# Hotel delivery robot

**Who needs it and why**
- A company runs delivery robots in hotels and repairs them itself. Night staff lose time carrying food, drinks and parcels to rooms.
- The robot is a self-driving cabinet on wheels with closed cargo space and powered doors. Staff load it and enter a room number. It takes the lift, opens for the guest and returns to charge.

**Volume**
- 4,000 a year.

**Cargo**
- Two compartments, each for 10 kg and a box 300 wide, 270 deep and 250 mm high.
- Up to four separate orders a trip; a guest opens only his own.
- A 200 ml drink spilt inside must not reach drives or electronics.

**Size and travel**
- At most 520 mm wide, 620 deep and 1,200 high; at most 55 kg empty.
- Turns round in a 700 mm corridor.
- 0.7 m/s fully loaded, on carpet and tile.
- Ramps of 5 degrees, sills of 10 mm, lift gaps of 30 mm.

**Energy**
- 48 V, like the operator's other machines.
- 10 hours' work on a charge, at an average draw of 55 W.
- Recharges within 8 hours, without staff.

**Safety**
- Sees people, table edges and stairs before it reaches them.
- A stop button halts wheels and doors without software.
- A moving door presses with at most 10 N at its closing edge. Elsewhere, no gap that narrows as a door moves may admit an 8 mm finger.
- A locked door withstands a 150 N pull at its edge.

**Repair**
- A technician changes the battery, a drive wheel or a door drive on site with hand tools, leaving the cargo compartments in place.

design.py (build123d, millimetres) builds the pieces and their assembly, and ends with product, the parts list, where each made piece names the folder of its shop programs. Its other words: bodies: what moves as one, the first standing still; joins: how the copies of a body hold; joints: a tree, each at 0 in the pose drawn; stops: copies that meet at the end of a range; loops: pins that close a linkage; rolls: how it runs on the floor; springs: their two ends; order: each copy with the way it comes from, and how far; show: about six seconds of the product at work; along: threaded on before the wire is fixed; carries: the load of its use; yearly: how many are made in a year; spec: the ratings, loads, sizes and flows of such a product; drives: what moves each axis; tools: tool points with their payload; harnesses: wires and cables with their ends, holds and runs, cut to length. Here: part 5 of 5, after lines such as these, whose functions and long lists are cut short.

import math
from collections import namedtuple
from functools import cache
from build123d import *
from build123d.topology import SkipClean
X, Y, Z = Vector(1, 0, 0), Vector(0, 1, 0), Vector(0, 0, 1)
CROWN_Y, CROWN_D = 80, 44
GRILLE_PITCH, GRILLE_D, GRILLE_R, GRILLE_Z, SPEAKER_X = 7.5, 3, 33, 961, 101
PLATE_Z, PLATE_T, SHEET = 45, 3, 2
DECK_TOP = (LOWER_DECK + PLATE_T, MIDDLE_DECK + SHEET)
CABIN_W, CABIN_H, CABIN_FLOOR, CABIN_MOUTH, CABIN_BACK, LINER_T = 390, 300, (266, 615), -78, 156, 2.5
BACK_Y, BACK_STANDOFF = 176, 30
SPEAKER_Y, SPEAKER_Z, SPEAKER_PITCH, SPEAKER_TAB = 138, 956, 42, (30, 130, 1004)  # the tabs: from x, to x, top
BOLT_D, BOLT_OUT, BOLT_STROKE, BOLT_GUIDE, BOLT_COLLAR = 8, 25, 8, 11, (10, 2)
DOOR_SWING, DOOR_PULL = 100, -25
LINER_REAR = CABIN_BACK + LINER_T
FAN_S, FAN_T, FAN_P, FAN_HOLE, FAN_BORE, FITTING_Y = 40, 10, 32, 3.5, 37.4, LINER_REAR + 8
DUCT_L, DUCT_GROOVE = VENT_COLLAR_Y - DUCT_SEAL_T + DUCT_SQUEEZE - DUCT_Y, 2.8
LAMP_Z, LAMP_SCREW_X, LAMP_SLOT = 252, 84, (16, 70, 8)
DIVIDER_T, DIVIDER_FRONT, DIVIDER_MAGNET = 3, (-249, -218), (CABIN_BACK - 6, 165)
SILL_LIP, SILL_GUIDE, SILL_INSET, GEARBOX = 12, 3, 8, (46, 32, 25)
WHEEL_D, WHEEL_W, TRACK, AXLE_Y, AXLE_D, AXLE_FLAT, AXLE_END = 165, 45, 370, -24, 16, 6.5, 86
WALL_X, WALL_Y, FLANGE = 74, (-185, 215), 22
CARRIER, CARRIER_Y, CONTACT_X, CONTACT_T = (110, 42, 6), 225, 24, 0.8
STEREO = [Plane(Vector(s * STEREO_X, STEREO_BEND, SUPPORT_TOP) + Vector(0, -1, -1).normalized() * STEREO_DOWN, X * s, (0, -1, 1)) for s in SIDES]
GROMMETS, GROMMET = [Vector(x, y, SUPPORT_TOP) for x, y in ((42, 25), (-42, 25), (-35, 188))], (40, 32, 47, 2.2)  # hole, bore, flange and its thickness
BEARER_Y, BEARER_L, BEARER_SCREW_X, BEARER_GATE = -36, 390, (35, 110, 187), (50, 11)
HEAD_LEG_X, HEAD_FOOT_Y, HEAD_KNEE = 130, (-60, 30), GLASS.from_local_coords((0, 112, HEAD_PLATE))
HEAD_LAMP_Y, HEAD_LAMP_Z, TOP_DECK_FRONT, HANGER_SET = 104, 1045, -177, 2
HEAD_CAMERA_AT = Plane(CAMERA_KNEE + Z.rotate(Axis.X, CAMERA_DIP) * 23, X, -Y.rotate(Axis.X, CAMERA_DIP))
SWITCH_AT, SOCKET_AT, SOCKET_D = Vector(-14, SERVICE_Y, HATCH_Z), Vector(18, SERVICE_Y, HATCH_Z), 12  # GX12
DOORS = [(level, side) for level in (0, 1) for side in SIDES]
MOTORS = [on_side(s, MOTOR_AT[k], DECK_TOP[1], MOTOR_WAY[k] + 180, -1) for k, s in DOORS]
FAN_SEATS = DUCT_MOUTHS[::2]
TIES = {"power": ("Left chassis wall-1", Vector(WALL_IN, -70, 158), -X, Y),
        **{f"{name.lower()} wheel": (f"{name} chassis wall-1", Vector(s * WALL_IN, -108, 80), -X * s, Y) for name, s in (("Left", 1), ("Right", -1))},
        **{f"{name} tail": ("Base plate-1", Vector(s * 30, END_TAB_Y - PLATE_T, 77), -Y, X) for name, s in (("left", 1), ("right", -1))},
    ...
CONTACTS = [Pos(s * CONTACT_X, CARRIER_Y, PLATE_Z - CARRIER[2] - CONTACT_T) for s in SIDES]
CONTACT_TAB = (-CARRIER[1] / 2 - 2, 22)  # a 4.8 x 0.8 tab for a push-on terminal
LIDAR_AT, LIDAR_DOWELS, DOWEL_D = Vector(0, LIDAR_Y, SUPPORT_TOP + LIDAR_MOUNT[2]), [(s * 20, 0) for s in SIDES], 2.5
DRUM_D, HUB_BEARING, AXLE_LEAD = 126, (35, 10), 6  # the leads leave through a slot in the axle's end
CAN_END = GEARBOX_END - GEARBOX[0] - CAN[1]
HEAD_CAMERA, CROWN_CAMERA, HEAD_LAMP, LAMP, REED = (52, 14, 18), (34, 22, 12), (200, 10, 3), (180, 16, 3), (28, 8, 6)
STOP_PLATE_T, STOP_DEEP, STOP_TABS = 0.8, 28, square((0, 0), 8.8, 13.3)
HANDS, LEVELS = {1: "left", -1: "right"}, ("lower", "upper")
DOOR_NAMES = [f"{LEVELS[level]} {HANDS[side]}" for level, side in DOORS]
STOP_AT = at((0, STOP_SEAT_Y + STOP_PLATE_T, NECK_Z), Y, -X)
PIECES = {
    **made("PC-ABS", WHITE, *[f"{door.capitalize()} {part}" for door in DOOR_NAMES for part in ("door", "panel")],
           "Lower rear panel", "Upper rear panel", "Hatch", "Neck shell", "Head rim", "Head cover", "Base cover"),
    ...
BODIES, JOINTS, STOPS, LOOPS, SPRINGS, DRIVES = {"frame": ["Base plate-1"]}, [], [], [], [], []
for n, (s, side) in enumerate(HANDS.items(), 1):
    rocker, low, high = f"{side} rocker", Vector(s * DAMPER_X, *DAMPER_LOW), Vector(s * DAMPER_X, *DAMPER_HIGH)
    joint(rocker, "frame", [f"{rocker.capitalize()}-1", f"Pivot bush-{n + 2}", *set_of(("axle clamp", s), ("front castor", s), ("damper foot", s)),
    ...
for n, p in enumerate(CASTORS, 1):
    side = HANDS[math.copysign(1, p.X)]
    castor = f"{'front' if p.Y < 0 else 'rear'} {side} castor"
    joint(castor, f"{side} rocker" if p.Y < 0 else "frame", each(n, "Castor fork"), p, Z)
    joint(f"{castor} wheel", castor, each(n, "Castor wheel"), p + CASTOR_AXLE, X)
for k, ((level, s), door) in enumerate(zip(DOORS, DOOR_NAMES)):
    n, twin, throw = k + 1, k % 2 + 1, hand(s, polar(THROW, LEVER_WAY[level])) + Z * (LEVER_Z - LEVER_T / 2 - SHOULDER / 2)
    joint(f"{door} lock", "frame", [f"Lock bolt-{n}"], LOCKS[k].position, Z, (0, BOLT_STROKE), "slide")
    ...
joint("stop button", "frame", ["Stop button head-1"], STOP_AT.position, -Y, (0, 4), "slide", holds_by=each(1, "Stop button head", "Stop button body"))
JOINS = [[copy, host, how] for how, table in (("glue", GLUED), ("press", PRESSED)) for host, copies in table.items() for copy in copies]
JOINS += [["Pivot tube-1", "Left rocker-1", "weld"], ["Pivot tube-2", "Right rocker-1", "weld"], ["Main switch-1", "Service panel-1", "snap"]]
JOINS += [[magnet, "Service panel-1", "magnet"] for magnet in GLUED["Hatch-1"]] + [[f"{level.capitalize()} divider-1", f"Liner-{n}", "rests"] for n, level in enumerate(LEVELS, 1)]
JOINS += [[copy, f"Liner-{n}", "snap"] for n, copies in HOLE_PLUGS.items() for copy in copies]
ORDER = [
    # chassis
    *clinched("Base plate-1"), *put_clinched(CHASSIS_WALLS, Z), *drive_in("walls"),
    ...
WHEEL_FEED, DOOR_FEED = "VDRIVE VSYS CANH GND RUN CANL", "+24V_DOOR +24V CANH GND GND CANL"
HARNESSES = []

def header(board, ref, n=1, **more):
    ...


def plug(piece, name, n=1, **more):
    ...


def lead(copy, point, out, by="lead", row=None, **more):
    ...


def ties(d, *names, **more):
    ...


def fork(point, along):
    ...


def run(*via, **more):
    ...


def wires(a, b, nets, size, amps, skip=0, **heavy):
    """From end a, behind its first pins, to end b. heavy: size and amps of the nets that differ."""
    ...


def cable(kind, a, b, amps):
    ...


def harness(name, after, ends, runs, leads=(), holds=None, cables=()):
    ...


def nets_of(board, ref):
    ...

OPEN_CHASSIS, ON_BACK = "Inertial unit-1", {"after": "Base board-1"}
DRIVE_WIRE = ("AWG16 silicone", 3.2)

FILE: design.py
harness("Power", OPEN_CHASSIS,
        {"pack": plug("Battery", "power"), "gauge": plug("Battery", "data"), **{ref: header("Base", ref, **ON_BACK) for ref in ("J1", "J2")},
         **{f"J{n + 2}": header("Base", f"J{n + 2}", keyed="either serves either wheel", **ON_BACK) for n in (1, 2)},
         **{side: header("Wheel", "J1", n, keyed="either serves either wheel") for n, side in enumerate(HANDS.values(), 1)}},
        [run("J1", 85, "top"), run("J2", 40, "top"), run("J3", 65, "top"), run("J4", 82, "top"),
         run("top", 45, "power riser", 130, (-20, 180, 235), "power aft", 190, (35, 55, 225), GROMMETS[0], "under", cover="braid"),
         run("under", 150, (20, -80, 158), "pack"), run("under", 150, (40, -85, 150), "gauge", cover="twisted"),
         run("under", 80, "power", 75, "front", cover="braid"), run("front", 80, "left", cover="twisted"),
         run("front", 125, "right", cover="twisted")],
        wires("J1", "pack", "GND VBAT", "AWG14 silicone", 9) + wires("J2", "gauge", "CANH CANL", "AWG26", 0.05)
        + [[net.replace("VDRIVE", f"VDRIVE{n}>VDRIVE"), *rest] for n, side in enumerate(HANDS.values(), 1)
           for net, *rest in wires(f"J{n + 2}", side, WHEEL_FEED, "AWG22", 0.1, VDRIVE=DRIVE_WIRE, GND=DRIVE_WIRE)],
        {"top": fork((-32, 205, 320), (-0.2, 0.8, 1)), "under": fork((42, 0, 160), Y), "front": fork((50, -135, 140), (0.5, 1, 0.4)),
         **ties(10, "power"), **ties(12, "power aft"), **ties(12, "power riser", **ON_BACK)})
harness("Inertial", OPEN_CHASSIS, {"J6": header("Base", "J6", **ON_BACK), "unit": plug("Inertial unit", "data")},
        [run("J6", 190, (-114, 210, 255), "inertial aft", 112, "inertial fore", 85, "unit", cover="braid")],
        wires("J6", "unit", nets_of("Base", "J6"), "AWG26", 0.04), ties(3, "inertial aft", "inertial fore"))
harness("Lidar", OPEN_CHASSIS, {"lidar": lead("Lidar-1", LIDAR_AT + Vector(0, 29.5, 10), Y), "computer": plug("Navigation computer", "lidar", **ON_BACK)},
        [run("lidar", 68, "lidar fore", 280, (40, -40, 200), (80, 30, 200), "lidar aft", 220, (25, 188, 250), (-8, 205, 310), "computer")],
        holds=ties(3.5, "lidar fore", "lidar aft"), cables=[cable("USB cable", "lidar", "computer", 0.5)])
harness("Nose", OPEN_CHASSIS,
        {"J5": header("Base", "J5", **ON_BACK), "bumper": plug("Bumper", "switch", keyed="by length"),
         **{f"ranger {n}": plug("Ranger", "data", n, keyed="numbered sleeves") for n in range(1, 5)},
         **{f"cliff {n}": plug("Cliff sensor", "data", n, keyed="numbered sleeves") for n in (1, 2)},
         **{f"lamp {n}": plug("Corner lamp", "supply", n, keyed="by length") for n in (1, 2)},
         **{f"{side} camera": lead(f"Stereo camera-{n}", p.from_local_coords((-8, 0, 0)), -p.z_dir)
            for n, (side, p) in enumerate(zip(HANDS.values(), STEREO), 1)},
         **{f"{side} USB": plug("Navigation computer", f"{side} stereo", **ON_BACK) for side in HANDS.values()}},
        [run("J5", 168, (-130, 210, 255), "nose aft", 140, "top", cover="braid"),
         run("left USB", 150, (8, 188, 255), "stereo"), run("right USB", 175, (0, 188, 255), "stereo"), run("stereo", 125, (-10, 90, 228), "top"),
         run("top", 140, GROMMETS[1], (-42, 0, 168), "belly", 86, "nose", 45, "front", cover="braid"),
         run("front", 175, (0, -205, 100), "bumper", cover="twisted"), run("front", 95, "left camera"), run("front", 95, "right camera"),
         *[r for n, (s, side) in enumerate(HANDS.items()) for r in (
             run("front", 95, side), run(side, 80, f"ranger {2 * n + 1}"), run(side, 65, f"ranger {2 * n + 2}"),
             run(side, 80, f"cliff {n + 1}", cover="twisted"), run(side, (110, 140)[n], f"lamp {n + 1}", cover="twisted"))]],
        [w for n in range(4) for w in wires("J5", f"ranger {n + 1}", "+5V_OUT GND", "AWG28", 0.02,
                                            n // 2 * 4) + [[f"RANGE{n + 1}", f"J5.{3 + n + n // 2 * 2}", f"ranger {n + 1}.3", "AWG28 white", 0.01]]]
        + wires("J5", "bumper", "BUMPER_F GND", "AWG28", 0.01, 8)
        + [w for n in (1, 2) for w in wires("J5", f"cliff {n}", "+5V_OUT GND", "AWG28", 0.02, 10) + [[f"CLIFF{n}", f"J5.{12 + n}", f"cliff {n}.3", "AWG28 white", 0.01]]
           + wires("J5", f"lamp {n}", "+5V_OUT GLOW", "AWG28", 0.08, 14)],
        {"top": fork((-40, 52, 224), (0.1, 1, 0.3)), "front": fork((0, -170, 171), (0, 1, 0.4)),
         **{side: fork((s * 72, -215, 152), (s, -0.3, 0)) for s, side in HANDS.items()}, **ties(9, "belly", "nose"), **ties(7, "nose aft", "stereo")},
        [cable("USB cable", f"{side} camera", f"{side} USB", 0.3) for side in HANDS.values()])
TAIL_CORNERS = ((3, "right"), (4, "left"))

harness("Tail", OPEN_CHASSIS,
        {**{ref: header("Base", ref, **ON_BACK) for ref in ("J8", "J9")}, "bumper": plug("Bumper", "switch", 2, keyed="by length"),
         **{f"{side} lamp": plug("Corner lamp", "supply", n, keyed="by length") for n, side in TAIL_CORNERS},
         **{f"{side} cliff": plug("Cliff sensor", "data", n, keyed="by length") for n, side in TAIL_CORNERS},
         **{name: lead(f"Charging contact-{n}", place.position + Vector(0, CONTACT_TAB[0] + CONTACT_T / 2, CONTACT_TAB[1]), Z, "spade 4.8", X)
            for n, (name, place) in enumerate(zip(("plus", "minus"), CONTACTS), 1)}},
        [run("J8", 58, "top"), run("J9", 68, "top"), run("top", 170, (-36, 187, 250), GROMMETS[2], "under", cover="braid"), run("under", 70, "plus"),
         run("under", 58, "minus"), run("under", 130, (0, 218, 70), "bumper", cover="twisted"),
         *[r for side, tail, lamp in (("left", 90, 160), ("right", 80, 120)) for r in (
             run("under", tail, f"{side} tail", 33, side, cover="braid"), run(side, 95, f"{side} cliff", cover="twisted"),
             run(side, lamp, f"{side} lamp", cover="twisted"))]],
        wires("J8", "plus", "DOCK", "AWG20", 3.5) + wires("J8", "minus", "GND", "AWG20", 3.5, 1) + wires("J9", "bumper", "BUMPER_R GND", "AWG26", 0.01)
        + [w for n, side in TAIL_CORNERS for w in wires("J9", f"{side} lamp", "+5V_OUT GLOW", "AWG28", 0.08, 2)
           + wires("J9", f"{side} cliff", "+5V_OUT GND", "AWG28", 0.02, 4) + [[f"CLIFF{n}", f"J9.{4 + n}", f"{side} cliff.3", "AWG28 white", 0.01]]],
        {"top": fork((-40, 196, 282), (-0.5, 0.6, 1)), "under": fork((-15, 206, 125), (0.3, 0.1, -1)),
         **{side: fork((s * 58, 240, 86), (s, -0.4, 0.4)) for s, side in HANDS.items()}, **ties(3.5, "left tail", "right tail")})
for n, (s, side) in enumerate(HANDS.items(), 1):
    harness(f"{side.capitalize()} wheel", "@right rocker",
            {"motor": lead(f"Hub stator-{n}", (s * (AXLE_END + AXLE_LEAD), AXLE_Y - AXLE_LEAD, WHEEL_D / 2), -Y), "J2": header("Wheel", "J2", n),
             "J3": header("Wheel", "J3", n)},
            [run("motor", 90, (s * (WALL_X + 2), -64, 80), f"{side} wheel", 38, "fork", cover="braid"), run("fork", 38, "J2"),
             run("fork", 52, "J3")],
            wires("motor", "J2", "U V W", "AWG18 silicone", 4.5) + wires("motor", "J3", nets_of("Wheel", "J3"), "AWG28 silicone", 0.05, 3),
            {"fork": fork((s * 52, -138, 90), (-s, 0.1, 0.3)), **ties(7, f"{side} wheel")})

# Up the back.
harness("Computer", "Base board-1", {"J7": header("Base", "J7"), "computer": plug("Navigation computer", "supply")},
        [run("J7", 125, (-15, 190, 372), "computer", cover="twisted")], wires("J7", "computer", nets_of("Base", "J7"), "AWG22", 1.7))
harness("Service", "@service panel",
        {"J10": header("Base", "J10"), "switch": lead("Main switch-1", SWITCH_AT - Y * 16, -Y, "spade 4.8", Z, pitch=7),
         "socket": lead("Charge socket-1", SOCKET_AT - Y * 13, -Y, "solder", X, pitch=4)},
        [run("J10", 65, "fork", cover="braid"), run("fork", 55, "switch"), run("fork", 72, "socket")],
        wires("J10", "switch", "SWITCH VSYS", "AWG20", 2.2) + wires("J10", "socket", "CHARGE GND", "AWG20", 3.5, 2),
        {"fork": fork((-15, 212, 425), (1, -0.4, -0.6))})
SPINE = [f"spine {k}" for k in range(1, 6)]
# The trunk is tied to the open top deck, and its tail lies over the head until the back frame is on.
harness("Trunk", "@top deck",
        {**{ref: header("Base", ref, **ON_BACK) for ref in ("J11", "J12", "J13")}, "doors": header("Door", "J1", **ON_BACK),
         "J8": header("Door", "J8", **ON_BACK), "low net": plug("Navigation computer", "network", **ON_BACK),
         "supply": plug("Head computer", "supply"), "high net": plug("Head computer", "network"),
         **{f"lock {n}": plug("Lock case", "coil", n, keyed="by length") for n in (3, 4)},
         **{name: lead("Stop button contacts-1", STOP_AT.position + Vector(p.X, -STOP_DEEP, 0), -Y, "spade 2.8", Z, pitch=2 * p.Y)
            for name, p in zip(("stop a", "stop b"), STOP_TABS[::2])}},
        [*[run(ref, length, "foot") for ref, length in (("J11", 70), ("J12", 55), ("J13", 60))], run("foot", 39, SPINE[1]),
         run("low net", 105, SPINE[0], 72, SPINE[1]),
         run(SPINE[1], 51, SPINE[2], 66, "branch", 66, SPINE[3], 129, SPINE[4], 140, (-20, 165, 905), "head", cover="braid"),
         run("branch", 90, (10, 220, 675), "doors", cover="twisted"), run("branch", 105, "J8", cover="twisted"),
         run("head", 90, "supply"), run("head", 65, "high net"), run("head", 100, (-22, 80, 945), "stop", cover="twisted"), run("stop", 45, "stop a"),
         run("stop", 40, "stop b"),
         run("head", 125, "locks aft", 121, "locks fore", 60, "locks", cover="twisted"), run("locks", 140, "lock 3"), run("locks", 55, "lock 4")],
        wires("J11", "doors", DOOR_FEED, "AWG22", 2.1) + wires("J12", "supply", "+12V GND", "AWG18", 2)
        + wires("J13", "stop a", "+24V STOP_OK", "AWG22", 0.02) + wires("J13", "stop b", "+24V RUN", "AWG22", 0.02, 2)
        + [w for n in (3, 4) for w in wires("J8", f"lock {n}", f"+24V_LOCK LOCK{n}", "AWG26", 0.2, 2 * n - 6)],
        {"foot": fork((-30, 200, 490), (0.5, -0.8, 1)), "branch": fork((-20, 186, 635), Z), "stop": fork((-12, 72, 985), (0.2, 0.3, 1)),
         "locks": fork((-75, -125, 927), (1, -0.3, 0)), **ties(3.5, SPINE[0], **ON_BACK), **ties(9, *SPINE[1:3], **ON_BACK),
         **ties(8, *SPINE[3:], **ON_BACK), **ties(8, "head"), **ties(3, "locks aft", "locks fore")},
        [cable("Cat6 slim patch cable", "low net", "high net", 0.1)])
for s, side in HANDS.items():
    ends, leads = {}, []
    for level, name in enumerate(LEVELS):
        k = DOORS.index((level, s))
        n, tags = k + 1, Plane(MOTORS[k] * Pos(CAN_END - 1, 0, -GEARBOX[2] / 2))
        ends |= {name: header("Door", f"J{n + 1}", keyed="numbered sleeves", **ON_BACK),
                 f"{name} motor": lead(f"Motor tags-{n}", tags.origin, -tags.x_dir, "spade 2.8", tags.y_dir, pitch=16)}
        leads += wires(name, f"{name} motor", f"M{n}A M{n}B", "AWG26", 0.33)
        for j, state in enumerate(("shut", "open")):
            ends[f"{name} {state}"] = plug("End sensor", "data", 2 * k + j + 1, keyed="numbered sleeves")
            leads += wires(name, f"{name} {state}", f"+12V_SENSE GND {state.upper()}{n}", "AWG28", 0.01, 2 + 3 * j)
    k = DOORS.index((0, s))
    ends["lock"] = plug("Lock case", "coil", k + 1)
    leads += wires("lower", "lock", f"+24V_LOCK LOCK{k + 1}", "AWG26", 0.2, 8)
    aft, low = 45 + s * 10, DECK_TOP[1] + 6
    harness(f"{side.capitalize()} doors", "@middle deck", ends,
            [run("lower", 36, "back"), run("upper", 60, (aft + 7, 216, 645), "back"),
             run("back", 98, (aft, BACK_Y, 598), f"{side} aft", 105 + s * 5, f"{side} mid", 127, (s * 11, BEARER_Y - 13, low), f"{side} fore", 28, "middle",
                 cover="braid"),
             run("middle", 50, "upper open"), run("middle", 80, (s * 22, -168, 598), "upper motor", cover="twisted"), run("middle", 95, "lock", cover="twisted"),
             run("middle", 100, (s * 28, -172, low - 3), "side", cover="braid"), run("side", 95, (s * 100, -132, low), "upper shut"), run("side", 80, "lower shut"),
             run("side", 55, "lower motor", cover="twisted"), run("side", 95, (s * 118, -180, low), "lower open")], leads,
            {"back": fork((aft, 206, 615), (0, 0.4, 1)), "middle": fork((s * 13, -122, low - 1), Y), "side": fork((s * 66, -181, low), X),
             **ties(5, f"{side} aft", f"{side} mid", f"{side} fore")})
for n, (name, floor, (rise, tail, fan, lamp, switch)) in enumerate(zip(LEVELS, CABIN_FLOOR, ((-25, 90, 65, 45, 160), (25, 66, 125, 100, 87))), 1):
    tie, groove = TIES[f"{name} cabin"][1], Plane(FAN_SEATS[n - 1] * Pos(0, FAN_S / 2, -DUCT_GROOVE / 2))
    harness(f"{name.capitalize()} cabin", "Door board-1",
            {"board": header("Door", f"J{n + 5}", keyed="by length"),
             "fan": lead(f"Fan frame-{n}", groove.origin, groove.y_dir),
             "lamp": lead(f"Cabin lamp-{n}", (55, FITTING_Y + LAMP[2], floor + LAMP_Z), Y),
             "switch": lead(f"Divider switch-{n}", (REED[0] / 2, LINER_REAR + REED[2] / 2, floor + DIVIDER_MAGNET[1]), X)},
            [run("board", tail, f"{name} cabin", 26, "fork", cover="tape"), run("fork", fan, "fan"), run("fork", lamp, "lamp"),
             run("fork", switch, (55, BACK_Y, floor + DIVIDER_MAGNET[1] + 20), "switch")],
            wires("board", "fan", f"+12V_CABIN FAN{n}", "AWG26", 0.08) + wires("board", "lamp", f"+12V_CABIN LAMP{n}", "AWG26", 0.17, 2)
            + wires("board", "switch", f"DIVIDER{n} GND", "AWG26", 0.01, 4),
            {"fork": fork(tie + Vector(0, 7, rise), Z), **ties(3.5, f"{name} cabin")})

# In the head.
harness("Display", "@head", {"display": plug("Display", "data"), "computer": plug("Head computer", "display")},
        [run("display", 165, (15, 50, 1000), (24, 72, 958), "computer")],
        cables=[cable("USB-C cable", "display", "computer", 1.2)])
for name, copy, point, out, nets, amps, length in (
        ("camera", "Head camera-1", HEAD_CAMERA_AT.origin, -HEAD_CAMERA_AT.z_dir, "USB_5V CAMERA_DM CAMERA_DP GND", 0.3, 118),
        ("crown camera", "Crown camera-1", (8, CROWN_Y - 5, HEAD_KNEE.Z - SHEET - CROWN_CAMERA[2]), -Z, "USB_5V CROWN_DM CROWN_DP GND", 0.2, 140),
        ("lamp", "Head lamp-1", (50, HEAD_LAMP_Y + 2, HEAD_LAMP_Z - HEAD_LAMP[1] / 2), -Z, "LAMP_5V LAMP_DATA GND", 0.4, 145),
        *[(f"{side} speaker", f"Speaker-{n}", (s * SPEAKER_X, SPEAKER_Y - 22, SPEAKER_Z), -Y, f"AUDIO{n}P AUDIO{n}N", 0.9, 100)
          for n, (s, side) in enumerate(HANDS.items(), 1)]):
    harness(f"Head {name}", "@head", {"unit": lead(copy, point, out), "computer": plug("Head computer", name, keyed="by length")},
            [run("unit", length, "computer", cover="twisted")],
            wires("computer", "unit", nets, "AWG26", amps))


def unlock_and_open(level):
    return [{"move": {f"{level} {side} {part}": value for side in HANDS.values()}, "seconds": seconds}
            for part, value, seconds in (("lock", BOLT_STROKE, 0.2), ("door", DOOR_SWING, 2.1))]


product = {
    "name": "Hotel delivery robot", "yearly": 4000, "pieces": PIECES, "bodies": BODIES, "joins": JOINS, "joints": JOINTS, "stops": STOPS,
    "loops": LOOPS, "springs": SPRINGS, "drives": DRIVES,
    "rolls": {"along": [0, -1, 0], "wheels": [["left wheel", "Tyre-1"], ["right wheel", "Tyre-2"]] + [[j["name"], *BODIES[j["name"]]] for j in JOINTS if j["name"].endswith("castor wheel")]},
    "tools": [{"on": f"Liner-{n}", "at": [0, -30, floor], "payload_kg": 10} for n, floor in enumerate(CABIN_FLOOR, 1)],
    "carries": [{"on": [f"Liner-{n}", f"{level.capitalize()} sill-1"], "newtons": 100} for n, level in enumerate(LEVELS, 1)],
    "order": ORDER, "harnesses": HARNESSES,
    "show": [{"move": {"roll": 600}, "seconds": 2}, *unlock_and_open("upper"), *unlock_and_open("lower"),
             {"move": {f"{door} door": 0 for door in DOOR_NAMES}, "seconds": 2.1},
             {"move": {f"{door} lock": 0 for door in DOOR_NAMES}, "seconds": 0.2}, {"move": {"roll": 0}, "seconds": 2}],
    "spec": {"size": [459, 549, 1081], "grams": 48000, "volts": 48, "watts": 55, "run_hours": 10}}
